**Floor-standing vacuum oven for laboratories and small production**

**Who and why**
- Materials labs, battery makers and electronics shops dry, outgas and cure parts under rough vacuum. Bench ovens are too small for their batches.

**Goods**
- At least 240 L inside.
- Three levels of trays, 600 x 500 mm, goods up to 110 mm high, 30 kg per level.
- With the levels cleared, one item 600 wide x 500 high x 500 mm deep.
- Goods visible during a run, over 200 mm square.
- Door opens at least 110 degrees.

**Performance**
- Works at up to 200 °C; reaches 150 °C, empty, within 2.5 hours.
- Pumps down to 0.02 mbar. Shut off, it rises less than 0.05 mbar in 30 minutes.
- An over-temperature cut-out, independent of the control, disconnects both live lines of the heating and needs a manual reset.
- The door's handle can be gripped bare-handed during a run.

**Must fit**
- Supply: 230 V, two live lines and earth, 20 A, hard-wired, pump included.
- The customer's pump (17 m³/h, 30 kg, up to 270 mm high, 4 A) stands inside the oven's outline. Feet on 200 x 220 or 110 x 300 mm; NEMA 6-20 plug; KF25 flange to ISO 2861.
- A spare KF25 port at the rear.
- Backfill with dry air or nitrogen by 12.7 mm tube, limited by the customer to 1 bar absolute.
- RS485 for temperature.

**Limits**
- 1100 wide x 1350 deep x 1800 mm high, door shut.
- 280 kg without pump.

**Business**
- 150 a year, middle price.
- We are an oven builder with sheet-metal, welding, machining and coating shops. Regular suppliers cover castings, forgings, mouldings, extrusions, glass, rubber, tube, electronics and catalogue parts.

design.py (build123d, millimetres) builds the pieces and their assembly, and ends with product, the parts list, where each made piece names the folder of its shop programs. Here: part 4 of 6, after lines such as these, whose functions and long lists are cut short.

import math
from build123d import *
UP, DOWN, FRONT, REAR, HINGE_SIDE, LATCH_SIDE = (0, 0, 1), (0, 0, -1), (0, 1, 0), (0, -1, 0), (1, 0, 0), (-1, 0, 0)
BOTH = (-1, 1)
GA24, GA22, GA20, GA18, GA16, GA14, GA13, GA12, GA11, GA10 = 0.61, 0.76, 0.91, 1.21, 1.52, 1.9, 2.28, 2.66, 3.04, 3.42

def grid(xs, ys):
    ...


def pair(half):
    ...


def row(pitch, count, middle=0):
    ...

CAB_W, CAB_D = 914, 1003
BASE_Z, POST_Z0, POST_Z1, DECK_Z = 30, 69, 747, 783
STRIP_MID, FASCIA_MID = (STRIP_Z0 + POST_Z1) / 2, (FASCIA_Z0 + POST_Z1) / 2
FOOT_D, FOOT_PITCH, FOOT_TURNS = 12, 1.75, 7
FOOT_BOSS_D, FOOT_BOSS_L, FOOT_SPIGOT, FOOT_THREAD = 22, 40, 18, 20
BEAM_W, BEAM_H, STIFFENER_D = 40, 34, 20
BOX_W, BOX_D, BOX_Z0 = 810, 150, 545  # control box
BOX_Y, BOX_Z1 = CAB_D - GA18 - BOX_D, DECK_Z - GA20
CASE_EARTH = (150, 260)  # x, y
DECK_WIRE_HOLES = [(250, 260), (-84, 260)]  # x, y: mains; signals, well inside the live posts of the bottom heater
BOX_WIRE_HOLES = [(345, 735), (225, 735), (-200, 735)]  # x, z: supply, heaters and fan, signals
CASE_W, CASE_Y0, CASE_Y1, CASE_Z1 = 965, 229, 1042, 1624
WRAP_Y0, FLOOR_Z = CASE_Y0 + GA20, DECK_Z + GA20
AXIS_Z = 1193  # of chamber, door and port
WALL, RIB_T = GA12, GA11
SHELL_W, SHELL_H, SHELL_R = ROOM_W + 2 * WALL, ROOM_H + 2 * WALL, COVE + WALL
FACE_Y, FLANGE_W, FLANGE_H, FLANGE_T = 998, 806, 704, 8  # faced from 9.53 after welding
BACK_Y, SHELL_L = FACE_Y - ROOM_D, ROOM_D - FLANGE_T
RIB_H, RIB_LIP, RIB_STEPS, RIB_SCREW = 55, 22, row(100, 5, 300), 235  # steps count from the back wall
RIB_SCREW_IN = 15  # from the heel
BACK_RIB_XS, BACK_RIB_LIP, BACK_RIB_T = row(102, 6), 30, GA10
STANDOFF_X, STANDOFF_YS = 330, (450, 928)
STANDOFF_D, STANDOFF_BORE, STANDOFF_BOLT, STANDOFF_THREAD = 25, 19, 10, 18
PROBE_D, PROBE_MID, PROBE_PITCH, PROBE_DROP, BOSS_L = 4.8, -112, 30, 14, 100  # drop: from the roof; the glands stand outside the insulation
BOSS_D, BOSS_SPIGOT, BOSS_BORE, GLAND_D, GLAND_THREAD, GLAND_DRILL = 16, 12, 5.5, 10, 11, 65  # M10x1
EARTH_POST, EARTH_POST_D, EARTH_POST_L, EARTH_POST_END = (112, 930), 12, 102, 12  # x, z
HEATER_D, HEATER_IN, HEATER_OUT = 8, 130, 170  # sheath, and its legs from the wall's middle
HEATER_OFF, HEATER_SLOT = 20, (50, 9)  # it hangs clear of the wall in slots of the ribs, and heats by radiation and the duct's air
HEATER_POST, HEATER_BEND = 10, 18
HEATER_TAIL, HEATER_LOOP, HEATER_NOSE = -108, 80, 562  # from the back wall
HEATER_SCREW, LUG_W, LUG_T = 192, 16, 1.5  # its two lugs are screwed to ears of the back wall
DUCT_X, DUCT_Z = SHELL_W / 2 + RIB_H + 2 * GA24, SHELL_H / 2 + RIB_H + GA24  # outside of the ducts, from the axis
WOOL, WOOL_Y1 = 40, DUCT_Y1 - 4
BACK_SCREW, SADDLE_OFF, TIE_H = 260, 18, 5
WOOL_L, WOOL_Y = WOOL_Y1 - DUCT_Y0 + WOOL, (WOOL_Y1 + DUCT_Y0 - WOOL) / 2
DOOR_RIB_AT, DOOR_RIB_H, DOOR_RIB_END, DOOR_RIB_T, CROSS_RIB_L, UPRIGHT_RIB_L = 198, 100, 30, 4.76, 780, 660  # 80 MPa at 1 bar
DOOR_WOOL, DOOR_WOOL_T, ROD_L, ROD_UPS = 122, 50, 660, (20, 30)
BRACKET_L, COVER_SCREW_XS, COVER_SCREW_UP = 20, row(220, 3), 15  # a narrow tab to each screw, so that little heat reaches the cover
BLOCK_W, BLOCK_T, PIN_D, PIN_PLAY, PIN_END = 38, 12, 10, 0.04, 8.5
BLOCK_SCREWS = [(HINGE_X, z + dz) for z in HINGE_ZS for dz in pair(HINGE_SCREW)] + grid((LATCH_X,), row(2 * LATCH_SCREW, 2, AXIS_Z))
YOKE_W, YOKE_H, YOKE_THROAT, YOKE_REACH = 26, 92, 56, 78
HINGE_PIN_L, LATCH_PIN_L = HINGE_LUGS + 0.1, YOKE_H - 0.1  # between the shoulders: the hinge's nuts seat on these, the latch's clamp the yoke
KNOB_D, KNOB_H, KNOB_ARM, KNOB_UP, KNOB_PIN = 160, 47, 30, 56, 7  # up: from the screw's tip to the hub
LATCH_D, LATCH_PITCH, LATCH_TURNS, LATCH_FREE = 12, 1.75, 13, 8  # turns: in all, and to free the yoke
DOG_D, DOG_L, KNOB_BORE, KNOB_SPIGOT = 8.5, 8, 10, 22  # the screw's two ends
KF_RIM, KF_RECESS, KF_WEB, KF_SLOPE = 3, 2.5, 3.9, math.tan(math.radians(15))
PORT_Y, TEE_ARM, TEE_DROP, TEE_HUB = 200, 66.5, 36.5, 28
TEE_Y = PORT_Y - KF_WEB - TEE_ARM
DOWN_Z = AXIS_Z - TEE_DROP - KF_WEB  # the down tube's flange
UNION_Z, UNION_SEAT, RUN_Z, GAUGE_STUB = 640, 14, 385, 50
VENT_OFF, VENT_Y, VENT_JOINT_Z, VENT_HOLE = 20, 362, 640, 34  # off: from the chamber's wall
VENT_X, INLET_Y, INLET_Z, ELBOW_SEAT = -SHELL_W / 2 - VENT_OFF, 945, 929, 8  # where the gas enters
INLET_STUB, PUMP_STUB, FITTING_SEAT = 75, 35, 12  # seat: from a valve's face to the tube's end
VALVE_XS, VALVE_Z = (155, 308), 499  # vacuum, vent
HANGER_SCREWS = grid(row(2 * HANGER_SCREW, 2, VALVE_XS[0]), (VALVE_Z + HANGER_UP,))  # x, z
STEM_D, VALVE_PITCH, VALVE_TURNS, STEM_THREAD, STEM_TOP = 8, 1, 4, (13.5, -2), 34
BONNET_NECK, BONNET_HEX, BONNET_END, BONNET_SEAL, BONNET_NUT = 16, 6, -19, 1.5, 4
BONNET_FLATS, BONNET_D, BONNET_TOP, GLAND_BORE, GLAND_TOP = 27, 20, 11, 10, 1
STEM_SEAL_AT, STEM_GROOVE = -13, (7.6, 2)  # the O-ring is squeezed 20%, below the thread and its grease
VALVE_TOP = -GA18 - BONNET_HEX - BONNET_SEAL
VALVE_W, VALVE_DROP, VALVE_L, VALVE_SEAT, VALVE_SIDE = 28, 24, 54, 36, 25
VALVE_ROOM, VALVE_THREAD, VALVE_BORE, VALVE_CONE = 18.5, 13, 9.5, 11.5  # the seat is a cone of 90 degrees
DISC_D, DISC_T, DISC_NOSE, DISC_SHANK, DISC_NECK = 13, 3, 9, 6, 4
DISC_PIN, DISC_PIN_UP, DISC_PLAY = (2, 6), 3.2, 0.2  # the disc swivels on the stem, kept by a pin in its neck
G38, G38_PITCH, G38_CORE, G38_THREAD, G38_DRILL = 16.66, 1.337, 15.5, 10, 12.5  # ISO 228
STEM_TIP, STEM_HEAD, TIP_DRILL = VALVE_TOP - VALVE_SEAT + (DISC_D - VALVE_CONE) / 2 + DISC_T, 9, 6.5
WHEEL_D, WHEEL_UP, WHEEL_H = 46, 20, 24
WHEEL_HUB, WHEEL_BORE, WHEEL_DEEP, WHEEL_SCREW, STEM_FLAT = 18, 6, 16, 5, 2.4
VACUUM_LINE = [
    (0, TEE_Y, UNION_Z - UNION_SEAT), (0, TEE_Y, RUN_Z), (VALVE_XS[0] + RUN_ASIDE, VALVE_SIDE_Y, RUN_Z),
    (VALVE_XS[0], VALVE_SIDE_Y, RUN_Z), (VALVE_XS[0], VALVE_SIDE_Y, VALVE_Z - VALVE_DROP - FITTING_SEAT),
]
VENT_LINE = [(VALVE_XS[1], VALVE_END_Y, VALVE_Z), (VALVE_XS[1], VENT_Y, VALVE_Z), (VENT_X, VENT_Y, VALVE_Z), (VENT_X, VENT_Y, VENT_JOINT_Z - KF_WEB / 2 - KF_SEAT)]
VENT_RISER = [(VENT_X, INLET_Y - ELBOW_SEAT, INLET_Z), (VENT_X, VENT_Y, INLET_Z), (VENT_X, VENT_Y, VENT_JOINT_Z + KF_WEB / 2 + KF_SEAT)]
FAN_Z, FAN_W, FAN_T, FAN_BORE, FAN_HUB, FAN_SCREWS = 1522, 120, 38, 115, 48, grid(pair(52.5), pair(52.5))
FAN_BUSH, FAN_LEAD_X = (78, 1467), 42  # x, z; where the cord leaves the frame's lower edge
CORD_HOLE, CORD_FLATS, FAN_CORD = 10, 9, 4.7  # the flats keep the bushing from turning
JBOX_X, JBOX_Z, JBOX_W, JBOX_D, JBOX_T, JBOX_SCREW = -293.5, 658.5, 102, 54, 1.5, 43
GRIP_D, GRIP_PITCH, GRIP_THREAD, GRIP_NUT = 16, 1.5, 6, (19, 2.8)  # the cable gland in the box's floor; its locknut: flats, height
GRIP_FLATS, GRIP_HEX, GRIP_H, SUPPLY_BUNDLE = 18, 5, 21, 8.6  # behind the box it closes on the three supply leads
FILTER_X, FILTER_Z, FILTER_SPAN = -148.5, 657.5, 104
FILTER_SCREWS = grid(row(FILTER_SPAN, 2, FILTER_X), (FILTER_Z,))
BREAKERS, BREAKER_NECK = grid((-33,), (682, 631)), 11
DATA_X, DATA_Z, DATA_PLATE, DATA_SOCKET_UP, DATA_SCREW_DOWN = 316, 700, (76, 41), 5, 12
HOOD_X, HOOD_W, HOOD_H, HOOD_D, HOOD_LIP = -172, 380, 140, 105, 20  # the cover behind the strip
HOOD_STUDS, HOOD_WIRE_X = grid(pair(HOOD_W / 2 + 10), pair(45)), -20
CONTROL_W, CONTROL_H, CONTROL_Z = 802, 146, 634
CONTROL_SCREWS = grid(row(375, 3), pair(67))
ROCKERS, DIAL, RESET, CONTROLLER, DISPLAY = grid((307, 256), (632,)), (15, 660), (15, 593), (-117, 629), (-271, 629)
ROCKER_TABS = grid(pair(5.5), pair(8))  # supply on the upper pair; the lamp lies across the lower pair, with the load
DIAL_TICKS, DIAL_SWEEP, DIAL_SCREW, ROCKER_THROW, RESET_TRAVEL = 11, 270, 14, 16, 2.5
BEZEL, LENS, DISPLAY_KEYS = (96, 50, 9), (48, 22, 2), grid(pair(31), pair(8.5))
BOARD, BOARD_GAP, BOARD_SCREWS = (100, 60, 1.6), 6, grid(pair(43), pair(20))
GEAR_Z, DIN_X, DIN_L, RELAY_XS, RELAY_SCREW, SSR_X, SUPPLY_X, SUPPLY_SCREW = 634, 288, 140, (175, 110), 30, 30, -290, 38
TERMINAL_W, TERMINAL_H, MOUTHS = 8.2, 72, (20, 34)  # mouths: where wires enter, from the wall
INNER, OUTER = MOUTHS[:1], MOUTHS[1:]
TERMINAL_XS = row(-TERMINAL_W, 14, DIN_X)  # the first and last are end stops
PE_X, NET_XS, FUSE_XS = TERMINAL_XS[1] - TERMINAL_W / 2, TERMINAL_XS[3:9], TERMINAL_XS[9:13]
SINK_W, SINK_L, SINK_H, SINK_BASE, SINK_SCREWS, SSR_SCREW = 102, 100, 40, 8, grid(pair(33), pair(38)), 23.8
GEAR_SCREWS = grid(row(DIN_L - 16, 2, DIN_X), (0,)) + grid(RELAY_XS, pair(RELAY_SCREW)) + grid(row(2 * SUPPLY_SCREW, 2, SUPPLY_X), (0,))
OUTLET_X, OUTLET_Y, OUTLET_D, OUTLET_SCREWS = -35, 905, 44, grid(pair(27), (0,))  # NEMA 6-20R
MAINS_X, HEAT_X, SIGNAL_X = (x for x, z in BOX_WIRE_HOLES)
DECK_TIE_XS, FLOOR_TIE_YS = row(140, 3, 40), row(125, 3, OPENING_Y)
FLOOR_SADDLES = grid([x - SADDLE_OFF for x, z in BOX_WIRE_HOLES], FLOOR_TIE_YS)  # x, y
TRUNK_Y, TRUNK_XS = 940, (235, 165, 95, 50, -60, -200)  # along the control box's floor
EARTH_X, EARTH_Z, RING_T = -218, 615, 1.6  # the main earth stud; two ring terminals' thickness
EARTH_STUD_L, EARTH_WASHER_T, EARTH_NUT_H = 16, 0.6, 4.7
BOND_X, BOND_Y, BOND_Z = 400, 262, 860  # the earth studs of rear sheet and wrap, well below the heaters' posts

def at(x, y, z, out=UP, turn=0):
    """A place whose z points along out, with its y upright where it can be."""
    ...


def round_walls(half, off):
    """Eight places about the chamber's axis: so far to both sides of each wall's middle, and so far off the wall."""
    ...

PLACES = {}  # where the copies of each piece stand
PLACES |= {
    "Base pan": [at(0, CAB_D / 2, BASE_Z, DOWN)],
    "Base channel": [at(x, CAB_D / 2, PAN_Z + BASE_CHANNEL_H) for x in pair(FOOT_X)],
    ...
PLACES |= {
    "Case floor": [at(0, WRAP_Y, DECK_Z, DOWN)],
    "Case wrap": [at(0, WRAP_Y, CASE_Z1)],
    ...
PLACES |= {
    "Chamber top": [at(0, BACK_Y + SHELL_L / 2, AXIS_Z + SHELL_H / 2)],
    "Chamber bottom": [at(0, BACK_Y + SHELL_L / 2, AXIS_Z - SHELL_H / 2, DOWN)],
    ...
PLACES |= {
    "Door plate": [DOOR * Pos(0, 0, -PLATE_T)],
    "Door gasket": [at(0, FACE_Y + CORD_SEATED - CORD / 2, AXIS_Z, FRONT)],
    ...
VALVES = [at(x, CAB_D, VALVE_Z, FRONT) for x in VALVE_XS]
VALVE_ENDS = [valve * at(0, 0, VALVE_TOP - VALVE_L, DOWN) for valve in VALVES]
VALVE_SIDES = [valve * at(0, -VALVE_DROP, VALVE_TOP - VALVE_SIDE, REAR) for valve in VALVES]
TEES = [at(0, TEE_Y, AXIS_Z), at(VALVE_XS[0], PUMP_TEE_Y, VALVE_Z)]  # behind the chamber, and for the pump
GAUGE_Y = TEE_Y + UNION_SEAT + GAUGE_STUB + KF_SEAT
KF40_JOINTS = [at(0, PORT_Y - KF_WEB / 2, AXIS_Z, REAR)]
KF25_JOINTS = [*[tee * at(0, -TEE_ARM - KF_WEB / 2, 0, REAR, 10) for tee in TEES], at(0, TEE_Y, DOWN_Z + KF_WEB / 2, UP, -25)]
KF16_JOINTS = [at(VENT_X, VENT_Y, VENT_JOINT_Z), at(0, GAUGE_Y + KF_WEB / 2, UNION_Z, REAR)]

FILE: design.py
PLACES |= {
    "Port tube": [at(0, BACK_Y, AXIS_Z, REAR)],
    "KF40 flange": [at(0, PORT_Y, AXIS_Z, REAR), at(0, PORT_Y - KF_WEB, AXIS_Z, FRONT)],
    "Tee run": [tee * at(0, 0, 0, REAR) for tee in TEES],
    "Tee branch": TEES,
    "Tee hanger": [at(VALVE_XS[0], BOX_Y, VALVE_Z, REAR)],
    "Hanger nut": [at(x, BOX_Y + GA18, z, FRONT) for x, z in HANGER_SCREWS],
    "Hanger screw": [at(x, BOX_Y - GA14, z, REAR) for x, z in HANGER_SCREWS],
    "KF25 tee flange": [tee * arm for tee in TEES for arm in (at(0, -TEE_ARM, 0, REAR), at(0, 0, -TEE_DROP, DOWN))],
    "KF25 line flange": [at(0, TEE_Y, DOWN_Z)],
    "KF16 flange": [at(VENT_X, VENT_Y, VENT_JOINT_Z + KF_WEB / 2, DOWN), at(VENT_X, VENT_Y, VENT_JOINT_Z - KF_WEB / 2), at(0, GAUGE_Y, UNION_Z, FRONT)],
    "KF blank": [tee * at(0, -TEE_ARM - KF_WEB, 0, FRONT) for tee in TEES],
    "KF40 ring": KF40_JOINTS,
    "KF40 seal": KF40_JOINTS,
    "KF40 clamp": KF40_JOINTS,
    "KF40 clamp jaw": [place * Rot(180, 0, 0) for place in KF40_JOINTS],
    "KF40 bolt": KF40_JOINTS,
    "KF25 ring": KF25_JOINTS,
    "KF25 seal": KF25_JOINTS,
    "KF25 clamp": KF25_JOINTS,
    "KF25 clamp jaw": [place * Rot(180, 0, 0) for place in KF25_JOINTS],
    "KF25 bolt": KF25_JOINTS,
    "KF16 ring": KF16_JOINTS,
    "KF16 seal": KF16_JOINTS,
    "KF16 clamp": KF16_JOINTS,
    "KF16 clamp jaw": [place * Rot(180, 0, 0) for place in KF16_JOINTS],
    "KF16 bolt": KF16_JOINTS,
    "Down tube": [at(0, TEE_Y, UNION_Z + UNION_SEAT)],
    "Union tee": [at(0, TEE_Y, UNION_Z)],
    "Gauge stub": [at(0, TEE_Y + UNION_SEAT, UNION_Z, FRONT)],
    "Gauge port": [at(0, GAUGE_Y + KF_WEB, UNION_Z, REAR)],
    "Gauge head": [at(0, GAUGE_Y + KF_WEB, UNION_Z, REAR)],
    "Vacuum line": [at(*VACUUM_LINE[0])],
    "Vent line": [at(*VENT_LINE[0])],
    "Vent riser": [at(*VENT_RISER[0])],
    "Vent elbow": [at(-SHELL_W / 2, INLET_Y, INLET_Z, LATCH_SIDE)],
    "Inlet stub": [VALVE_SIDES[1] * Pos(0, 0, FITTING_SEAT)],
    "Pump stub": [VALVE_ENDS[0] * Pos(0, 0, FITTING_SEAT)],
    "End connector": VALVE_ENDS,
    "Side connector": VALVE_SIDES,
    "Valve body": [valve * Pos(0, 0, VALVE_TOP) for valve in VALVES],
    "Bonnet seal": [valve * Pos(0, 0, VALVE_TOP) for valve in VALVES],
    "Valve bonnet": VALVES,
    "Valve nut": VALVES,
    "Valve stem": VALVES,
    "Stem seal": [valve * Pos(0, 0, STEM_SEAL_AT) for valve in VALVES],
    "Valve disc": [valve * Pos(0, 0, STEM_TIP) for valve in VALVES],
    "Disc pin": [valve * at(0, DISC_NECK / 2 + DISC_PLAY, STEM_TIP + DISC_PIN_UP, FRONT) for valve in VALVES],
    "Valve knob": [valve * Pos(0, 0, WHEEL_UP) for valve in VALVES],
    "Knob set screw": [valve * at(0, -STEM_FLAT - 6, WHEEL_UP + WHEEL_SCREW, REAR) for valve in VALVES],
}

# Electrics
FAN = at(0, CASE_Y0, FAN_Z, REAR)
JBOX = at(JBOX_X, GA18, JBOX_Z, REAR)
DATA = at(DATA_X, 0, DATA_Z, REAR)
HOOD = at(HOOD_X, GA18, STRIP_MID, FRONT)


def on_panel(place, out=0.0, turn=0):
    return at(place[0], CAB_D + GA16 + out, place[1], FRONT, turn)


def on_wall(x, up=0, out=0.0):
    return at(x, BOX_Y + GA18 + out, GEAR_Z + up, FRONT)


BOARD_BACK = on_panel(DISPLAY, -GA16 - BOARD_GAP - BOARD[2])
PLACES |= {
    "Fan frame": [FAN],
    "Fan stator": [FAN],
    "Fan rotor": [FAN],
    "Fan guard": [FAN * Pos(0, 0, FAN_T)],
    "Fan nut": [FAN * at(x, y, -GA20, DOWN) for x, y in FAN_SCREWS],
    "Fan screw": [FAN * Pos(x, y, FAN_T + 2) for x, y in FAN_SCREWS],
    "Cord bushing": [at(FAN_BUSH[0], CASE_Y0, FAN_BUSH[1], REAR)],
    "Wiring box": [JBOX],
    "Box gland": [JBOX * at(0, 0, -JBOX_D, DOWN)],
    "Box gland nut": [JBOX * Pos(0, 0, JBOX_T - JBOX_D)],
    "Box screw": [JBOX * Pos(-s, s, GA18) for s in pair(JBOX_SCREW)],
    "Mains filter": [at(FILTER_X, GA18, FILTER_Z, FRONT)],
    "Filter screw": [at(x, 0, z, REAR) for x, z in FILTER_SCREWS],
    "Filter nut": [at(x, GA18 + 1, z, FRONT) for x, z in FILTER_SCREWS],
    "Breaker": [at(x, 0, z, REAR) for x, z in BREAKERS],
    "Breaker button": [at(x, 0, z, REAR) for x, z in BREAKERS],
    "Breaker nut": [at(x, 0, z, REAR) for x, z in BREAKERS],
    "Data plate": [DATA],
    "Data socket": [DATA * Pos(0, DATA_SOCKET_UP)],
    "Jack screw": [DATA * Pos(x, DATA_SOCKET_UP, GA20) for x in pair(12.5)],
    "Data plate screw": [DATA * Pos(0, -DATA_SCREW_DOWN, GA20)],
    "Inlet cover": [HOOD * Pos(0, 0, HOOD_D)],
    "Inlet cover bushing": [HOOD * Pos(-HOOD_WIRE_X, 0, HOOD_D)],
    "Inlet cover stud": [HOOD * Pos(x, y) for x, y in HOOD_STUDS],
    "Inlet cover nut": [HOOD * Pos(x, y, GA20) for x, y in HOOD_STUDS],
    "Control panel": [on_panel((0, CONTROL_Z))],
    "Control panel nut": [at(x, CAB_D - GA18, CONTROL_Z + z, REAR) for x, z in CONTROL_SCREWS],
    "Control panel screw": [on_panel((x, CONTROL_Z + z)) for x, z in CONTROL_SCREWS],
    "Rocker housing": [on_panel(place) for place in ROCKERS],
    "Rocker": [on_panel(place, 1.1) * Rot(ROCKER_THROW / 2, 0, 0) for place in ROCKERS],
    "Thermostat": [on_panel(DIAL, -GA16)],
    "Thermostat spindle": [on_panel(DIAL, -GA16, DIAL_SWEEP / 2)],
    "Thermostat screw": [on_panel(DIAL) * Pos(x, 0) for x in pair(DIAL_SCREW)],
    "Dial knob": [on_panel(DIAL, 0.6, DIAL_SWEEP / 2)],
    "Reset body": [on_panel(RESET)],
    "Reset button": [on_panel(RESET)],
    "Reset nut": [on_panel(RESET, -GA16 - 2.5)],
    "Controller": [on_panel(CONTROLLER)],
    "Controller window": [on_panel(CONTROLLER)],
    "Controller clamp": [on_panel(CONTROLLER)],
    "Display bezel": [on_panel(DISPLAY)],
    "Display lens": [on_panel(DISPLAY, BEZEL[2])],
    "Display board": [BOARD_BACK],
    "Display key": [BOARD_BACK * Pos(x, y, BOARD[2]) for x, y in DISPLAY_KEYS],
    "Board spacer": [BOARD_BACK * Pos(x, y, BOARD[2]) for x, y in BOARD_SCREWS],
    "Board screw": [BOARD_BACK * at(x, y, 0, DOWN) for x, y in BOARD_SCREWS],
    "DIN rail": [on_wall(DIN_X)],
    "End stop": [on_wall(x) for x in (TERMINAL_XS[0], TERMINAL_XS[-1])],
    "Earth terminal": [on_wall(PE_X)],
    "Terminal": [on_wall(x) for x in NET_XS],
    "Fuse terminal": [on_wall(x) for x in FUSE_XS[:2]],
    "Pump fuse terminal": [on_wall(x) for x in FUSE_XS[2:]],
    "Power relay": [on_wall(x) for x in RELAY_XS],
    "Power supply": [on_wall(SUPPLY_X) * Rot(0, 0, 180)],
    "Gear screw": [on_wall(x, up, 1) for x, up in GEAR_SCREWS],
    "Heat sink": [on_wall(SSR_X, 0, -GA18)],
    "Solid state relay": [on_wall(SSR_X, 0, -GA18)],
    "Relay screw": [on_wall(SSR_X, up, 3 - GA18) for up in pair(SSR_SCREW)],
    "Sink screw": [on_wall(SSR_X + x, up) for x, up in SINK_SCREWS],
    "Pump outlet": [at(OUTLET_X, OUTLET_Y, BOX_Z0, DOWN)],
    "Outlet screw": [at(OUTLET_X + x, OUTLET_Y, BOX_Z0 - 1, DOWN) for x, _ in OUTLET_SCREWS],
}

# Wiring
EARTHS = [at(EARTH_X, GA18, EARTH_Z, FRONT), at(200, CAB_D, 610, REAR), at(CASE_W / 2 - GA20, BOND_Y, BOND_Z, LATCH_SIDE), at(BOND_X, WRAP_Y0, BOND_Z, FRONT)]
EARTH_WASHERS = [place * Pos(0, 0, 0.8 + RING_T) for place in EARTHS] + [at(*CASE_EARTH, FLOOR_Z + EARTH_NUT_H + RING_T), PLACES["Earth post"][0] * Pos(0, 0, EARTH_POST_L + RING_T)]
EARTH_WASHERS += [EARTH_WASHERS[0] * Pos(0, 0, EARTH_WASHER_T + EARTH_NUT_H + RING_T)]  # the supply's earth lies alone under the first nut, the onward wire under a second
TIE_MOUNTS = {
    **{f"{loom} {k}": ("Deck-1", at(x, y, BOX_Z1, DOWN, 90)) for loom, y in (("mains", 200), ("data", 70)) for k, x in enumerate(DECK_TIE_XS, 1)},
    **{name: ("Deck-1", at(x, y, BOX_Z1, DOWN)) for name, x, y in (("mains 4", MAINS_X, 335), ("data 4", SIGNAL_X, 180), ("signal", SIGNAL_X, 335))},
    **{f"trunk {k}": ("Control box-1", at(x, TRUNK_Y, BOX_Z0 + GA18, UP, 90)) for k, x in enumerate(TRUNK_XS, 1)},
}
PLACES |= {
    "Earth stud": EARTHS,
    "Earth washer": EARTH_WASHERS,
    "Earth nut": [place * Pos(0, 0, EARTH_WASHER_T) for place in EARTH_WASHERS],
    "Earth bolt": [at(*CASE_EARTH, DECK_Z, DOWN)],
    "Earth bolt nut": [at(*CASE_EARTH, FLOOR_Z)],
    "Tie mount": [place for host, place in TIE_MOUNTS.values()],
    "Floor saddle": [at(x, y, DECK_Z, DOWN) for x, y in FLOOR_SADDLES],
    "Floor saddle screw": [at(x, y, DECK_Z - 1, DOWN) for x, y in FLOOR_SADDLES],
}


# ---------------------------------------------------------------- Materials and bought parts

GREY, DARK = "#b0b2b7 paint", "#33373b paint"
STEEL, STAINLESS, GALVANISED = "steel DC01", "stainless steel 304", "galvanised steel DX51D"
DUCT_SHEET = "aluminium 3003-H14"  # bright, so that it throws the heat back onto the walls


def made(material, finish, *threads, **more):
    return {"material": material, "finish": finish, **({"threads": list(threads)} if threads else {}), **more}


def bought(name, material, finish, grams, *threads, **more):
    return {"bought": name, "grams": grams, **made(material, finish, *threads, **more)}


def standard(name, finish="stainless"):
    return {"bought": name, "finish": finish}


def male(d, pitch, start, end):
    """A thread between two points, or between two heights on the z axis."""
    start, end = (p if isinstance(p, tuple) else (0, 0, p) for p in (start, end))
    return {"male": True, "d": d, "pitch": pitch, "from": start, "to": end}


def female(d, pitch, start, end):
    return {**male(d, pitch, start, end), "male": False}


PIECES = {}

# Cabinet
PIECES |= {
    "Base pan": made(STEEL, GREY),
    "Base channel": made(STEEL, GREY),
    "Cross channel": made(STEEL, GREY),
    "Pump rail": made(STEEL, GREY),
    "Foot boss": made("mild steel S235", GREY, female(FOOT_D, FOOT_PITCH, 0, FOOT_THREAD)),
    "Hinge side panel": made(STEEL, GREY),
    "Latch side panel": made(STEEL, GREY),
    "Side stiffener": made(STEEL, GREY),
    "Deck": made(STEEL, GREY),
    "Deck beam": made(STEEL, GREY),
    "Service strip": made(STEEL, GREY),
    "Fascia": made(STEEL, GREY),
    "Control box": made(STEEL, GREY),
    "Rear access panel": made(STEEL, GREY),
    "Front access panel": made(STEEL, GREY),
    "Rear panel nut": standard("CLINCH M4", "zinc steel"),
    "Front panel nut": standard("CLINCH M4", "zinc steel"),
    "Rear panel screw": standard("ISO7045 M4x8"),
    "Front panel screw": standard("ISO7045 M4x8"),
    "Hose bushing": bought("snap bushing, hole 50.8, bore 41.3", "PA6", "black plastic", 5),
    "Wire bushing": bought("snap bushing, hole 28.6, bore 22.2", "PA6", "black plastic", 2.2),
    "Pump stud": standard("STUD M6x25", "zinc steel"),
    "Pump washer": standard("ISO7089 M6"),
    "Pump nut": standard("ISO4032 M6"),  # for the feet of the user's pump
    "Oil tray": made("HDPE", "#1f6b99 plastic"),
    "Foot stud": bought("levelling foot, fixed base M12 x 50, base 50, 300 kg", "zinc steel", "zinc steel", 70, male(12, FOOT_PITCH, -FOOT_PITCH * FOOT_TURNS, 50 - FOOT_PITCH * FOOT_TURNS)),
    "Foot pad": bought("levelling foot, fixed base M12 x 50, base 50, 300 kg", "PA6", "black plastic", 18),
}

# Case
PIECES |= {
    "Case floor": made(STEEL, GREY),
    "Case wrap": made(STEEL, GREY),
    "Cross reveal": made(STEEL, GREY),
    "Hinge reveal": made(STEEL, GREY),
    "Latch reveal": made(STEEL, GREY),
    "Reveal trim": made(STAINLESS, "stainless"),
    "Trim screw": standard("TAPPING 4.2x9.5"),
    "Floor nut": standard("CLINCH M4", "zinc steel"),
    "Wrap nut": standard("CLINCH M4", "zinc steel"),
    "Wrap screw": standard("ISO4017 M4x8", "zinc steel"),
    "Rear sheet": made(STEEL, GREY),
    "Rear sheet screw": standard("ISO7045 M4x8"),
    "Port plate": made(STEEL, GREY),
    "Port plate screw": standard("TAPPING 4.2x9.5"),
}

THERMOSTAT = "capillary thermostat 50-250 C, 16 A, bulb 4.8 x 65 with gland, tube 2000 in glass braid"


def rib_threads(places, t=RIB_T):
    return [female(4, 0.7, (RIB_SCREW_IN, y, 0), (RIB_SCREW_IN, y, -t)) for y in places]


def wool(w, length, thick=WOOL):
    name = f"semi-rigid glass wool board 48 kg/m3, 450 C, faced with black glass tissue, cut {w:.0f} x {length:.0f} x {thick:.0f}"
    return bought(name, "glass wool board", "matt #3c3b39 paint", round(48e-6 * w * length * thick))


# Chamber
PIECES |= {
    "Chamber top": made(STAINLESS, "stainless"),
    "Chamber bottom": made(STAINLESS, "stainless"),
    "Chamber back": made(STAINLESS, "stainless", *[female(4, 0.7, (x, y, WALL), (x, y, 0)) for x, y in round_walls(HEATER_SCREW, HEATER_OFF)]),
    "Chamber flange": made(STAINLESS, "stainless", *[female(8, 1.25, (-x, z - AXIS_Z, 0), (-x, z - AXIS_Z, -FLANGE_T)) for x, z in BLOCK_SCREWS]),
    "Long rib": made(STAINLESS, "stainless", *rib_threads(pair(RIB_SCREW))),
    "Side rib": made(STAINLESS, "stainless", *rib_threads(pair(RIB_SCREW))),
    "Back rib": made(STAINLESS, "stainless", *rib_threads(row(BACK_SCREW, 3), BACK_RIB_T)),
    "Back bar": made(STAINLESS, "stainless"),
    "Port brace": made(STAINLESS, "stainless"),
    "Flange gusset": made(STAINLESS, "stainless"),
    "Standoff sole": made(STAINLESS, "stainless"),
    "Standoff": made(STAINLESS, "stainless", female(STANDOFF_BOLT, 1.5, 0, STANDOFF_THREAD)),
    "Standoff washer": bought("large or penny washer ISO7093 M10, 30 x 2.5, zinc steel", "mild steel", "zinc steel", 12.2),
    "Standoff spring": bought("disc spring 20 x 10.2 x 1.1 to DIN 2093 A, squeezed to 1.25", "spring steel 51CrV4", "blackened steel", 2),
    "Standoff bolt": standard("ISO4017 M10x25", "zinc steel"),  # a fifth of a turn past snug, in thread lock
    "Probe boss": made(STAINLESS, "stainless", female(GLAND_D, 1, BOSS_L, BOSS_L - GLAND_THREAD)),
    "Earth post": made(STAINLESS, "stainless", male(5, 0.8, EARTH_POST_L + EARTH_POST_END, EARTH_POST_L + 1.6)),
    "Probe seal": bought("sealing ring DIN 7603 A 10 x 14 x 1, copper", "copper", "copper", 0.6),
    "Thermocouple": bought("temperature probe K, 4.8 x 200, M10x1, cable, 400 C", STAINLESS, "stainless", 42, male(10, 1, 0, -9)),
    "Limit bulb": bought("bulb 4.8 x 65 and gland M10x1 of the capillary thermostat", STAINLESS, "stainless", 31, male(10, 1, 0, -9)),
    "Probe seat": made(STAINLESS, "stainless", female(3, 0.5, 0, -GA14)),
    "Probe strap": made(STAINLESS, "stainless"),
    "Probe screw": standard("ISO7045 M3x12"),
    "Heater": bought("tubular heating element 240 V 875 W, four legs, 8 x 2600, M4 posts, two fixing lugs", "stainless steel 321", "blackened steel", 555),
    "Heater screw": standard("ISO7045 M4x8"),
    "Top duct": made(DUCT_SHEET, "aluminium"),
    "Bottom duct": made(DUCT_SHEET, "aluminium"),
    "Side duct": made(DUCT_SHEET, "aluminium"),
    "Duct screw": standard("ISO7045 M4x8"),
    "Bottom insulation": wool(2 * (DUCT_X + WOOL), WOOL_L, AXIS_Z - DUCT_Z - FLOOR_Z),
    "Top insulation": wool(2 * (DUCT_X + WOOL), WOOL_L),
    "Side insulation": wool(2 * DUCT_Z, WOOL_L),
    "Back insulation": wool(2 * DUCT_X, 2 * DUCT_Z),
    "Insulation spacer": made(STAINLESS, "stainless"),
    "Insulation washer": bought("insulation washer 4.3 x 30 x 1", "zinc steel", "zinc steel", 5.4),
    "Tie saddle": bought("steel washer 4.3 x 30 x 1 with a bridge and an ETFE cable tie for 150 C", STAINLESS, "stainless", 7),  # its screw brings the rib's heat, too much for nylon
    "Insulation screw": standard("ISO4762 M4x50"),
    "Shelf rail": made(STAINLESS, "stainless"),
    "Shelf clip": made("stainless spring steel 301", "stainless", flexible=True),
    "Shelf": made(STAINLESS, "stainless"),  # aluminium would creep under its load at 200 C
}


def pin_threads(length):
    return [male(8, 1.25, end * (length / 2 + PIN_END), end * (length / 2 + 2.5)) for end in BOTH]


# Door
PIECES |= {
    "Door plate": made(STAINLESS, "stainless"),
    "Door gasket": bought("O-ring 870 x 6, FKM 60, spliced cord", "rubber FKM", "black rubber", 145),
    "Door cross rib": made(STAINLESS, "stainless"),
    "Door upright rib": made(STAINLESS, "stainless"),
    "Door edge rib": made(STAINLESS, "stainless"),
    "Cover bracket": made(STAINLESS, "stainless", female(4, 0.7, (0, 0, -COVER_SCREW_UP), (GA13, 0, -COVER_SCREW_UP))),
    "Window gasket": bought("O-ring 360 x 6, FKM 60", "rubber FKM", "black rubber", 60),
    "Window cushion": made("silicone", "black rubber"),
    "Window pane": bought("tempered glass pane 335 x 335 x 12, edges ground", "glass", "clear", 3360),
    "Window pad": made("silicone", "black rubber"),
    "Window frame": made(STAINLESS, "stainless"),
    "Window stud": bought("weld stud M6 x 25, ISO 13918 PT, A2", STAINLESS, "stainless", 4.8, male(6, 1, 1.2, 25)),
    "Window spacer": made(STAINLESS, "stainless"),
    "Spacer sleeve": bought("silicone tube 10 x 12, cut 15 long", "silicone", "black rubber", 0.6),
    "Window nut": standard("ISO4032 M6"),
    "Door latch insulation": wool(2 * DOOR_RIB_AT - DOOR_RIB_T, DOOR_WOOL, DOOR_WOOL_T),

    "Door side insulation": wool(2 * DOOR_RIB_AT - DOOR_RIB_T, DOOR_WOOL, DOOR_WOOL_T),
    "Door corner insulation": wool(DOOR_WOOL, DOOR_WOOL, DOOR_WOOL_T),
    "Tie rod": standard(f"ROD M4x{ROD_L}"),
    "Tie rod washer": PIECES["Insulation washer"],
    "Tie rod nut": bought("all-metal self-locking nut DIN 980 V M4, A2", STAINLESS, "stainless", 0.9, female(4, 0.7, 0, 4.2)),
    "Door cover": made(STEEL, GREY),
    "Window reveal": made(STEEL, GREY),
    "Cover screw": standard("ISO7045 M4x8"),
    "Hinge leaf": made(STAINLESS, "stainless"),
    "Hinge bush": bought("flanged bush 10 x 16 x 15, flange 22 x 3, cast bronze with graphite plugs, dry to 300 C, 100 MPa", "bronze", "bronze", 19),
    "Hinge block": made("mild steel S235", "nickel"),
    "Hinge washer": standard("ISO7089 M10"),
    "Hinge pin": made("stainless steel 303", "stainless", *pin_threads(HINGE_PIN_L)),
    "Hinge nut": standard("DIN1587 M8"),
    "Block pad": made("mica sheet", "#8f8d86 plastic"),
    "Block screw": standard("ISO4762 M8x30"),
    "Latch block": made("mild steel S235", "nickel"),
    "Stop dowel": bought("hardened dowel pin 6 m6 x 20, steel, ISO 8734", "hardened steel, 60 HRC", "ground steel", 4.4),
    "Latch catch": made(STAINLESS, "stainless"),
    "Thrust cup": made("bronze CuSn12", "bronze"),
    "Latch yoke": made("mild steel S235", "nickel", female(LATCH_D, LATCH_PITCH, (0, YOKE_REACH, 0), (0, YOKE_THROAT, 0))),
    "Latch cap": made("PA12", "black plastic"),
    "Latch pin": made("stainless steel 303", "stainless", *pin_threads(LATCH_PIN_L)),
    "Latch nut": standard("DIN1587 M8"),
    "Latch screw": made("stainless steel 303", "stainless", male(LATCH_D, LATCH_PITCH, DOG_L, KNOB_UP)),
    "Screw retainer": standard("DIN6799 7"),
    "Latch knob": bought("three-arm hand knob 160, bore 10 with cross hole, phenolic", "bakelite", "black plastic", 260),
    "Knob pin": standard("ISO2338 4x24"),
}


def kf_clamp(size, part):
    grams = {"KF10/16": 21, "KF20/25": 26, "KF32/40": 33}[size]
    return bought(f"hinged vacuum clamp {size} with link, swing bolt and wing nut", *(("aluminium", "aluminium", grams) if part == "clamp" else ("zinc steel", "zinc steel", 14)))


def kf_ring(size, part):
    grams = {16: (2.5, 2.6), 25: (7.6, 3.8), 40: (6.0, 5.4)}[size]
    return bought(f"centering ring KF{size}, stainless with FKM O-ring", *((STAINLESS, "stainless", grams[0]) if part == "ring" else ("rubber FKM", "black rubber", grams[1])))


VALVE_THREADS = [
    female(BONNET_D, 1.5, 0, -VALVE_THREAD),
    female(G38, G38_PITCH, -VALVE_L, G38_THREAD - VALVE_L),
    female(G38, G38_PITCH, (0, -VALVE_DROP, -VALVE_SIDE), (0, G38_THREAD - VALVE_DROP, -VALVE_SIDE)),
]
BONNET_THREADS = male(BONNET_NECK, 1, BONNET_TOP, 1.6 - GA18), male(BONNET_D, 1.5, BONNET_END, -GA18 - BONNET_HEX - 2.5), female(STEM_D, VALVE_PITCH, BONNET_TOP, GLAND_TOP)

# Plumbing
PIECES |= {
    "Port tube": made(STAINLESS, "stainless"),
    "KF40 flange": made(STAINLESS, "stainless"),
    "Tee run": made(STAINLESS, "stainless"),
    "Tee branch": made(STAINLESS, "stainless"),
    "Tee hanger": made(STAINLESS, "stainless"),
    "Hanger nut": standard("CLINCH M4", "zinc steel"),
    "Hanger screw": standard("ISO7045 M4x8"),
    "KF25 tee flange": made(STAINLESS, "stainless"),
    "KF25 line flange": made(STAINLESS, "stainless"),
    "KF16 flange": made(STAINLESS, "stainless"),
    "KF blank": bought("blank-off cap KF25, stainless", STAINLESS, "stainless", 42),
    "KF40 ring": kf_ring(40, "ring"),
    "KF40 seal": kf_ring(40, "seal"),
    "KF40 clamp": kf_clamp("KF32/40", "clamp"),
    "KF40 clamp jaw": kf_clamp("KF32/40", "clamp"),
    "KF40 bolt": kf_clamp("KF32/40", "bolt"),
    "KF25 ring": kf_ring(25, "ring"),
    "KF25 seal": kf_ring(25, "seal"),
    "KF25 clamp": kf_clamp("KF20/25", "clamp"),
    "KF25 clamp jaw": kf_clamp("KF20/25", "clamp"),
    "KF25 bolt": kf_clamp("KF20/25", "bolt"),
    "KF16 ring": kf_ring(16, "ring"),
    "KF16 seal": kf_ring(16, "seal"),
    "KF16 clamp": kf_clamp("KF10/16", "clamp"),
    "KF16 clamp jaw": kf_clamp("KF10/16", "clamp"),
    "KF16 bolt": kf_clamp("KF10/16", "bolt"),
    "Down tube": made(STAINLESS, "stainless"),
    "Union tee": bought("compression union tee for 12.7 tube, twin ferrule", "stainless steel 316", "stainless", 190),
    "Gauge stub": made(STAINLESS, "stainless"),
    "Gauge port": bought("vacuum gauge KF16, convection Pirani, 24 V 1 W", STAINLESS, "stainless", 37),
    "Gauge head": bought("vacuum gauge KF16, convection Pirani, 24 V 1 W", "aluminium and plastics", "grey paint", 70),
    "Vacuum line": made(STAINLESS, "stainless"),
    "Vent line": made(STAINLESS, "stainless"),
    "Vent riser": made(STAINLESS, "stainless"),
    "Vent elbow": made(STAINLESS, "stainless"),
    "Inlet stub": made(STAINLESS, "stainless"),
    "Pump stub": made(STAINLESS, "stainless"),
    "End connector": bought("compression connector G3/8 with seal, for 12.7 tube, twin ferrule", "stainless steel 316", "stainless", 74, male(G38, G38_PITCH, 0, -8)),
    "Side connector": bought("compression connector G3/8 with seal, for 12.7 tube, twin ferrule", "stainless steel 316", "stainless", 74, male(G38, G38_PITCH, 0, -8)),
    "Valve body": made("brass C360", "brass", *VALVE_THREADS),
    "Bonnet seal": bought("sealing ring DIN 7603 A 20 x 26 x 1.5, copper", "copper", "copper", 2.8),
    "Valve bonnet": made("brass C360", "brass", *BONNET_THREADS),
    "Valve nut": bought("thin panel nut M16x1, hexagon 19, 4 thick, brass", "brass", "brass", 3.8, female(BONNET_NECK, 1, 0, BONNET_NUT)),
    "Valve stem": made("stainless steel 303", "stainless", male(STEM_D, VALVE_PITCH, *STEM_THREAD)),
    "Stem seal": {**standard("ORING 7x1.5", "black rubber"), "material": "rubber FKM"},
    "Valve disc": made("PCTFE", "white plastic"),
    "Disc pin": standard("ISO2338 2x6"),
    "Valve knob": made("aluminium 6061-T6", "black anodised", female(4, 0.7, (0, -WHEEL_HUB / 2, WHEEL_SCREW), (0, -STEM_FLAT, WHEEL_SCREW))),
    "Knob set screw": standard("ISO4026 M4x6"),
}

FAN_UNIT = "axial fan 120 x 120 x 38 with shaded-pole motor, 230 V 20 W, 2700 rpm, 160 m3/h"
BREAKER_UNIT = "thermal circuit breaker, push to reset, 250 V 20 A, M11 neck"
ROCKER_UNIT = "rocker switch, green lamp, upright, cut-out 22.2 x 30.2, 2-pole, 16 A, 230 V"
RESET_UNIT = "panel push button 16 mm, momentary, raised, 250 V AC 3 A"
CONTROLLER_UNIT = "panel temperature controller 96 x 48, 230 V, 40 steps, 12 V output for SSR, RS485"

# Electrics
PIECES |= {
    "Fan frame": bought(FAN_UNIT, "die-cast aluminium", "black paint", 180),
    "Fan stator": bought(FAN_UNIT, "steel", "aluminium", 230),
    "Fan rotor": bought(FAN_UNIT, "steel hub with pa6 blades", "black plastic", 140),
    "Fan guard": bought("wire finger guard for a 120 mm fan", "steel", "chrome", 42),
    "Fan nut": standard("CLINCH M4", "zinc steel"),
    "Fan screw": standard("ISO7045 M4x45"),
    "Cord bushing": bought("strain relief bushing, hole 10 x 9, round cord 5", "PA6", "black plastic", 1),
    "Wiring box": bought("square wiring box 102 x 102 x 54, drawn steel", GALVANISED, "zinc steel", 360, *[female(4, 0.7, (-s, s, 0), (-s, s, -2)) for s in pair(JBOX_SCREW)]),
    "Box gland": bought("brass cable gland M16 x 1.5, cable 5 to 9 mm, IP68", "brass", "nickel", 25.6, male(GRIP_D, GRIP_PITCH, -GRIP_THREAD, 0)),
    "Box gland nut": bought("brass locknut M16 x 1.5 for a cable gland, hexagon 19, 2.8 thick", "brass", "nickel", 2, female(GRIP_D, GRIP_PITCH, 0, GRIP_NUT[1])),
    "Box screw": standard("ISO7045 M4x8"),
    "Mains filter": bought("mains filter 250 V 30 A, chassis mount, 6.3 tabs", "zinc steel", "zinc steel", 260),
    "Filter screw": standard("ISO7045 M4x8"),
    "Filter nut": standard("ISO4032 M4"),
    "Breaker": bought(BREAKER_UNIT, "bakelite", "black plastic", 22, male(BREAKER_NECK, 1, -GA18, 8 - GA18)),
    "Breaker button": bought(BREAKER_UNIT, "PA6", "white plastic", 0.3),
    "Breaker nut": bought("knurled panel nut M11x1", "nickel brass", "nickel", 2.4, female(BREAKER_NECK, 1, 0, 3)),
    "Data plate": made(STAINLESS, "stainless"),
    "Data socket": bought("D-sub socket, 9 pins, solder cups, M3 inserts", "PBT-GF30", "black plastic", 7, *[female(3, 0.5, (x, 0, 0), (x, 0, -4)) for x in pair(12.5)]),
    "Jack screw": bought("D-sub jack screw M3 x 4.5", "nickel brass", "nickel", 1, male(3, 0.5, 0, -4.5)),
    "Data plate screw": standard("TAPPING 4.2x9.5"),
    "Inlet cover": made(GALVANISED, "zinc steel"),
    "Inlet cover bushing": bought("snap bushing, hole 22.2, bore 17.5", "PA6", "black plastic", 1.3),
    "Inlet cover stud": bought("weld stud M5 x 12, ISO 13918 PT, steel 4.8, copper plated", "mild steel S235", "copper plated steel", 1.7, male(5, 0.8, 1.2, 12)),
    "Inlet cover nut": standard("ISO4032 M5"),
    "Control panel": made(STEEL, DARK),
    "Control panel nut": standard("CLINCH M4", "zinc steel"),
    "Control panel screw": standard("ISO7045 M4x8"),
    "Rocker housing": bought(ROCKER_UNIT, "pa66", "black plastic", 12),
    "Rocker": bought(ROCKER_UNIT, "pc", "#12a87c plastic", 4),
    "Thermostat": bought(THERMOSTAT, "zinc steel", "zinc steel", 65, *[female(4, 0.7, (x, 0, 0), (x, 0, -6)) for x in pair(DIAL_SCREW)]),
    "Thermostat spindle": bought(THERMOSTAT, "zinc steel", "zinc steel", 6),
    "Thermostat screw": standard("ISO7045 M4x6"),
    "Dial knob": bought("control knob for shaft 6 mm D, 28 x 20, skirt 39, black", "abs", "matt black plastic", 7),
    "Reset body": bought(RESET_UNIT, STAINLESS, "stainless", 13.7, male(16, 1, 0, -15)),
    "Reset button": bought(RESET_UNIT, "pc", "red plastic", 2.3),
    "Reset nut": bought("thin panel nut M16x1, hexagon 19, 2.5 thick, brass", "brass", "brass", 2.4, female(16, 1, 0, 2.5)),
    "Controller": bought(CONTROLLER_UNIT, "abs", "black plastic", 196),
    "Controller window": bought(CONTROLLER_UNIT, "acrylic", "#4a0f10 plastic", 1.7),
    "Controller clamp": bought("ratchet clip for a 96 x 48 panel instrument", "abs", "grey plastic", 9),
    "Display bezel": made("PA12", "black plastic"),
    "Display lens": made("acrylic", "clear red"),
    "Display board": made("FR4", "green"),
    "Display key": bought("tact switch 6 x 6 with cap 10 x 12", "pa66", "#e3c81e plastic", 1.3),
    "Board spacer": bought("spacer sleeve 3.2 x 6 x 6, nylon", "PA6", "white plastic", 0.2),
    "Board screw": standard("TAPPING 2.9x16"),
    "DIN rail": bought("mounting rail 35 x 7.5, 140 long", "zinc steel", "zinc steel", 48),
    "End stop": bought("end stop for a 35 mm rail", "PA6", "grey plastic", 8),
    "Earth terminal": bought("rail earth terminal 6 mm2, eight conductors", "PA6-GF30 V0", "#7fb233 plastic", 60),
    "Terminal": bought("rail terminal 6 mm2 41 A, four conductors", "PA6-GF30 V0", "light grey plastic", 22),
    "Fuse terminal": bought("rail fuse terminal with fuse 5 x 20, T 2 A 250 V", "PA6-GF30 V0", "black plastic", 20),
    "Pump fuse terminal": bought("rail fuse terminal with fuse 5 x 20, T 5 A 250 V", "PA6-GF30 V0", "black plastic", 20),
    "Power relay": bought("power relay, 2 make contacts 30 A, coil 230 V AC, flange mount", "PBT-GF30 V0", "black plastic", 86),
    "Power supply": bought("enclosed power supply 24 V 15 W, 0.625 A, flange mount", "aluminium", "aluminium", 130),
    "Gear screw": standard("TAPPING 4.2x9.5"),
    "Heat sink": made("aluminium 6063-T6", "aluminium", *[female(4, 0.7, (x, y, 0), (x, y, -SINK_BASE)) for x, y in SINK_SCREWS + grid((0,), pair(SSR_SCREW))]),
    "Solid state relay": bought("panel solid state relay 25 A 280 V AC, zero crossing, control 3 to 32 V DC", "aluminium base, potted", "white plastic", 103),
    "Relay screw": standard("ISO7045 M4x8"),
    "Sink screw": standard("ISO7045 M4x8"),
    "Pump outlet": bought("flanged outlet NEMA 6-20R, 250 V 20 A", "PA6 V0", "white plastic", 55),
    "Outlet screw": standard("TAPPING 4.2x9.5"),
}

# Wiring
PIECES |= {
    "Earth stud": bought("weld stud M5 x 16, ISO 13918 PT, steel 4.8, copper plated", "mild steel S235", "copper plated steel", 2.2, male(5, 0.8, 1.2, EARTH_STUD_L)),
    "Earth washer": bought("toothed lock washer DIN 6798 A M5", "spring steel", "zinc steel", 0.25),
    "Earth nut": standard("ISO4032 M5"),
    "Earth bolt": standard("ISO4017 M5x16"),
    "Earth bolt nut": standard("ISO4032 M5"),
    "Tie mount": bought("self-adhesive cable tie mount 19 x 19", "PA6", "white plastic", 0.9),
    "Floor saddle": bought("steel washer 4.3 x 30 x 1 with a bridge for a cable tie", STAINLESS, "stainless", 7),  # screwed on, since adhesive would creep under the warm floor
    "Floor saddle screw": standard("TAPPING 4.2x9.5"),
}


# ---------------------------------------------------------------- Wiring


def names(*pieces):
    return [f"{piece}-{k + 1}" for piece in pieces for k in range(len(PLACES[piece]))]


def nth(k, *pieces):
    return [f"{piece}-{k}" for piece in pieces]


def spot(place, x=0, y=0, z=0):
    return [round(v, 3) for v in (place * Pos(x, y, z)).position]


def heading(place, x=0, y=0, z=1):
    return [round(v, 4) + 0.0 for v in (place * Pos(x, y, z)).position - place.position]


def place_of(copy):
    piece, k = copy.rsplit("-", 1)
    return PLACES[piece][int(k) - 1]


def end(copy, by, out, *pins, **more):
    """Wire ends on a copy, numbered from 1; out and the pins are in its own frame."""
    place, middle = place_of(copy), sum(map(Vector, pins), Vector()) / len(pins)
    numbered = {"pins": {str(k): spot(place, *pin) for k, pin in enumerate(pins, 1)}} if len(pins) > 1 else {}
    return {"on": copy, "by": by, "at": spot(place, *middle), "out": heading(place, *out), **numbered, **more}


def spades(copy, points, z, size=6.3):
    return end(copy, f"spade {size}", UP if z > 0 else DOWN, *[(x, y, z) for x, y in points])


def rail_end(copy, side, heights=INNER, x=0):
    return end(copy, "ferrule", (0, side, 0), *[(x, side * TERMINAL_H / 2, z) for z in heights])


def pe_end(side, half, heights=INNER):
    return rail_end("Earth terminal-1", side, heights, half * TERMINAL_W / 2)


def controller_end(x, y):
    return end("Controller-1", "screw", DOWN, (x - 5, y, -80), (x + 5, y, -80))


def earth_end(k, out):
    return end(f"Earth stud-{k}", "ring M5", out, (0, 0, 0.8), row=heading(EARTHS[k - 1]))


def floor_earth(out):
    return end("Earth bolt nut-1", "ring M5", out, (0, 0, EARTH_NUT_H), row=UP)


def ties(loom, bundles, **more):
    """The holds on a loom's mounts, for the bundle's diameter at each."""
    mounts = [(name, copy) for name, copy in zip(TIE_MOUNTS, names("Tie mount")) if name.startswith(loom)]
    return {name: {"tie": copy, "at": spot(place_of(copy), z=TIE_H + d / 2), "along": heading(place_of(copy), *FRONT), **more} for (name, copy), d in zip(mounts, bundles)}


def saddle(k, bundle, along=UP, piece="Tie saddle"):
    return {"tie": f"{piece}-{k}", "at": spot(PLACES[piece][k - 1], SADDLE_OFF, 0, TIE_H + bundle / 2), "along": along}


FLOOR_TIES = [f"floor {k + 1}" for k in range(len(FLOOR_TIE_YS))]


def floor_ties(x, bundle, **more):
    return {name: saddle(FLOOR_SADDLES.index((x - SADDLE_OFF, y)) + 1, bundle, FRONT, "Floor saddle") | more for name, y in zip(FLOOR_TIES, FLOOR_TIE_YS)}


def fork(x, y, z, along):
    return {"at": [x, y, z], "along": along}


def under_beam(x, ahead=0):
    return [x, STANDOFF_YS[0] + ahead, BOX_Z1 - BEAM_H - 16]


def into_box(x):
    return [[x, BOX_Y + y, BOX_WIRE_HOLES[0][1]] for y in (-15, 15)]


def link(name, after, first, second, points, wire, *amps):
    """A single wire."""
    return {"name": name, "after": after, "ends": {"a": first, "b": second}, "runs": [["a", *points, "b"]], "wires": [[name.split()[0], "a.1", "b.1", wire, *amps]]}


BREAKER_TAB, FILTER_TAB, ROCKER_TAB = -GA18 - 38, 38, -23
POWER, EARTH, HOT_EARTH = "AWG12 black 600 V", "AWG12 green 600 V", "AWG12 PTFE green-yellow"
PUMP_WIRE, HEATER_WIRE, RED, BLUE = "AWG16 black 600 V", "AWG14 PTFE white", "AWG20 red", "AWG20 blue"
GLASS_SLEEVE = "white sleeve"  # glass braid, on the hot back wall and where mains wires pass the deck beam's cut edges
RELAY_TABS = [(-10, 17), (-10, 0), (-10, -17), (10, -17), (10, 17), (10, 0)]  # power contact, coil, holding contact
POSTS = {f"post {k}{side}": end(f"Heater-{k}", "ring M4", (0, way, 0), (HEATER_TAIL - HEATER_POST, way * HEATER_OUT, HEATER_OFF), row=REAR) for k in (1, 2, 3, 4) for side, way in zip("ab", BOTH)}
CORNERS = [("H1", "2b", "3a"), ("H2", "3b", "1a"), ("H2", "2a", "4b"), ("H1", "1b", "4a")]  # the two posts at a corner share a net
LATER = {"after": "Outlet screw-1"}  # once the control box is fitted out

HARNESSES = [
    {
        "name": "Supply leads", "after": "Breaker nut-1",
        "ends": {
            "field": {"by": "open", "at": spot(JBOX, 44, 32, 8), "out": DOWN, "row": HINGE_SIDE},
            **{f"breaker {k}": spades(f"Breaker-{k}", [(9, 0)], BREAKER_TAB) for k in (1, 2)},
            "earth": earth_end(1, FRONT),
        },
        "holds": {
            "grip": {"by": "Box gland-1", "at": spot(place_of("Box gland-1"), z=(GRIP_H - GRIP_THREAD) / 2), "along": FRONT},
            "a": fork(-235, 84, 690, HINGE_SIDE), "b": fork(-70, 88, 672, HINGE_SIDE),
        },
        "runs": [
            {"via": ["field", spot(JBOX, 38, -14, 10), spot(JBOX, 14, -30, 8), spot(JBOX, -10, -14, -6), spot(JBOX, 0, 0, -36), "grip"], "dressed": True},
            ["grip", "a"], ["a", "earth"], ["a", "b"], ["b", "breaker 1"], ["b", "breaker 2"],
        ],
        "wires": [["line 1", "field.1", "breaker 1.1", POWER, 20], ["line 2", "field.2", "breaker 2.1", POWER, 20], ["PE", "field.3", "earth.1", EARTH]],
    },
    *[
        link(f"B{k} link", "Breaker nut-1", spades(f"Breaker-{k}", [(-9, 0)], BREAKER_TAB), spades("Mains filter-1", [(-30, y)], FILTER_TAB), [[-80, 68, FILTER_Z + 1.3 * y]], POWER, 20)
        for k, y in ((1, 15), (2, -15))
    ],
    {
        "name": "Mains loom", "after": "Breaker nut-1",
        "ends": {
            "filter": spades("Mains filter-1", [(30, 15), (30, -15)], FILTER_TAB), "earth": end("Earth nut-1", "ring M5", LATCH_SIDE, (0, 0, EARTH_NUT_H), row=FRONT),
            "pe": pe_end(1, -1) | LATER, "l1": rail_end("Terminal-1", 1, OUTER) | LATER, "l2": rail_end("Terminal-2", 1, OUTER) | LATER,
        },
        "holds": {
            "a": fork(HOOD_X + HOOD_WIRE_X, 88, STRIP_MID, FRONT), **ties("mains", [8.5] * 4, **LATER), **floor_ties(MAINS_X, 8.5, **LATER), "b": fork(325, 882, 712, DOWN),
        },
        "runs": [
            ["filter", "a"], ["earth", "a"],
            {"via": ["a", [HOOD_X + HOOD_WIRE_X, 130, STRIP_MID], "mains 1", "mains 2", "mains 3", "mains 4"], "cover": "ties"},
            {"via": ["mains 4", under_beam(MAINS_X, BEAM_W / 2), FLOOR_TIES[0]], "cover": GLASS_SLEEVE},
            {"via": [*FLOOR_TIES, *into_box(MAINS_X), "b"], "cover": "ties"},
            ["b", "pe"], ["b", "l1"], ["b", "l2"],
        ],
        "wires": [["L1", "filter.1", "l1.1", POWER, 20], ["L2", "filter.2", "l2.1", POWER, 20], ["PE", "earth.1", "pe.1", EARTH]],
    },
    *[
        link(f"L{k} fuse link", "Outlet screw-1", rail_end(f"Terminal-{k}", 1), rail_end(f"Fuse terminal-{k}", 1), [[NET_XS[k + 2], BOX_Y + 10, 686 + 9 * k]], POWER, 0.3)
        for k in (1, 2)
    ],
    {
        "name": "Pump feed", "after": "Outlet screw-1",
        "ends": {**{f"fuse {k}": rail_end(f"Pump fuse terminal-{k}", 1) for k in (1, 2)}, "switch": spades("Rocker housing-2", ROCKER_TABS[1::2], ROCKER_TAB)},
        "holds": {"a": fork(247, 905, 700, FRONT)},
        "runs": [["fuse 1", "a"], ["fuse 2", "a"], ["a", [170, 945, 725], [190, 950, 665], "switch"]],
        "wires": [[f"F{k + 2}", f"fuse {k}.1", f"switch.{k}", PUMP_WIRE, 4] for k in (1, 2)],
    },
    {
        "name": "Heater loom", "after": "Outlet screw-1",
        "ends": {
            "h1": rail_end("Terminal-5", 1, MOUTHS), "h2": rail_end("Terminal-6", 1, MOUTHS), "lc": rail_end("Terminal-3", 1, OUTER), "nc": rail_end("Terminal-4", 1, OUTER),
            "pe": pe_end(1, 1, MOUTHS), "earth": floor_earth(HINGE_SIDE), **POSTS,
            "chamber": end("Earth post-1", "ring M5", HINGE_SIDE, (0, 0, EARTH_POST_L), row=REAR),
            "fan": {"by": "Mini-Fit 3", "at": [170, 262, 1400], "out": HINGE_SIDE, "row": UP, "mates": "Fan cord.plug"},
        },
        "holds": {
            "a": fork(262, 885, 722, HINGE_SIDE), **floor_ties(HEAT_X, 8.5), "b": fork(250, 262, 840, UP), "c": fork(252, 280, 1340, UP),
            **{f"corner {k}": saddle(k, d) for k, d in enumerate((7, 5, 4, 4), 1)},
            **{name: saddle(k, 4, LATCH_SIDE) for k, name in enumerate(("over", "low", "high"), 6)}, "middle": saddle(9, 5.5),
        },
        "runs": [
            *[["a", name] for name in ("h1", "h2", "lc", "nc", "pe")],
            {"via": ["a", *into_box(HEAT_X)[::-1], *FLOOR_TIES[::-1]], "cover": "ties"},
            {"via": [FLOOR_TIES[0], under_beam(HEAT_X, BEAM_W), under_beam(HEAT_X), [245, 300, 735], [*DECK_WIRE_HOLES[0], 770], [*DECK_WIRE_HOLES[0], 800], "b"], "cover": GLASS_SLEEVE},
            {"via": ["b", "corner 1", "middle", "c", "corner 2"], "cover": "ties"}, ["b", "earth"], ["b", [215, 262, 922], "chamber"], ["c", "fan"],
            {"via": ["corner 1", [180, 283, 970], "low", [-84, 262, 965], [-200, 278, 975], "corner 3"], "cover": GLASS_SLEEVE},
            {"via": ["corner 2", [190, 283, 1470], "high", "over", [-215, 283, 1425], "corner 4"], "cover": GLASS_SLEEVE},
            *[[f"corner {k}", f"post {post}"] for k, (net, *posts) in enumerate(CORNERS, 1) for post in posts],
        ],
        "wires": [
            *[[net, f"{net.lower()}.{1 + k // 2}", f"post {first}.1", HEATER_WIRE, 7.6] for k, (net, first, second) in enumerate(CORNERS)],
            *[[net, f"post {first}.1", f"post {second}.1", HEATER_WIRE, 3.8] for net, first, second in CORNERS],
            ["LC", "lc.1", "fan.1", "AWG18 PTFE red", 0.13], ["NC", "nc.1", "fan.2", "AWG18 PTFE blue", 0.13], ["PE", "chamber.1", "fan.3", "AWG18 PTFE green-yellow"],
            *[["PE", f"pe.{k}", f"{stud}.1", HOT_EARTH] for k, stud in enumerate(("earth", "chamber"), 1)],
        ],
    },
    link("PE wrap link", "Outlet screw-1", floor_earth((0.6, -0.8, 0)), earth_end(3, REAR), [[300, 243, 815], [440, 255, 805]], HOT_EARTH),
    link("PE rear sheet link", "Outlet screw-1", earth_end(3, FRONT), earth_end(4, FRONT), [[440, 250, 960]], HOT_EARTH),
    {
        "name": "Fan cord", "after": "Cord bushing-1",
        "ends": {
            "fan": end("Fan frame-1", "lead", (0.36, -0.8, 0.48), (FAN_LEAD_X, -FAN_W / 2, 10)),
            "plug": {"by": "Mini-Fit 3", "at": [170, 262, 1400], "out": LATCH_SIDE, "row": UP, "mates": "Heater loom.fan", "fitted_in_place": True},
        },
        "holds": {"grip": {"by": "Cord bushing-1", "at": spot(place_of("Cord bushing-1")), "along": FRONT}},
        "runs": [["fan", [58, 199, 1445], [75, 200, 1456], "grip", "plug"]],
        "cables": [
            {"kind": "3x0.34 flex cable", "d": FAN_CORD, "from": "fan", "to": "plug", "cores": [["LC", "1", "1", "brown", 0.13], ["NC", "2", "2", "blue", 0.13], ["PE", "3", "3", "green-yellow"]]},
        ],
    },
    {
        "name": "Control loom", "after": "Outlet screw-1",
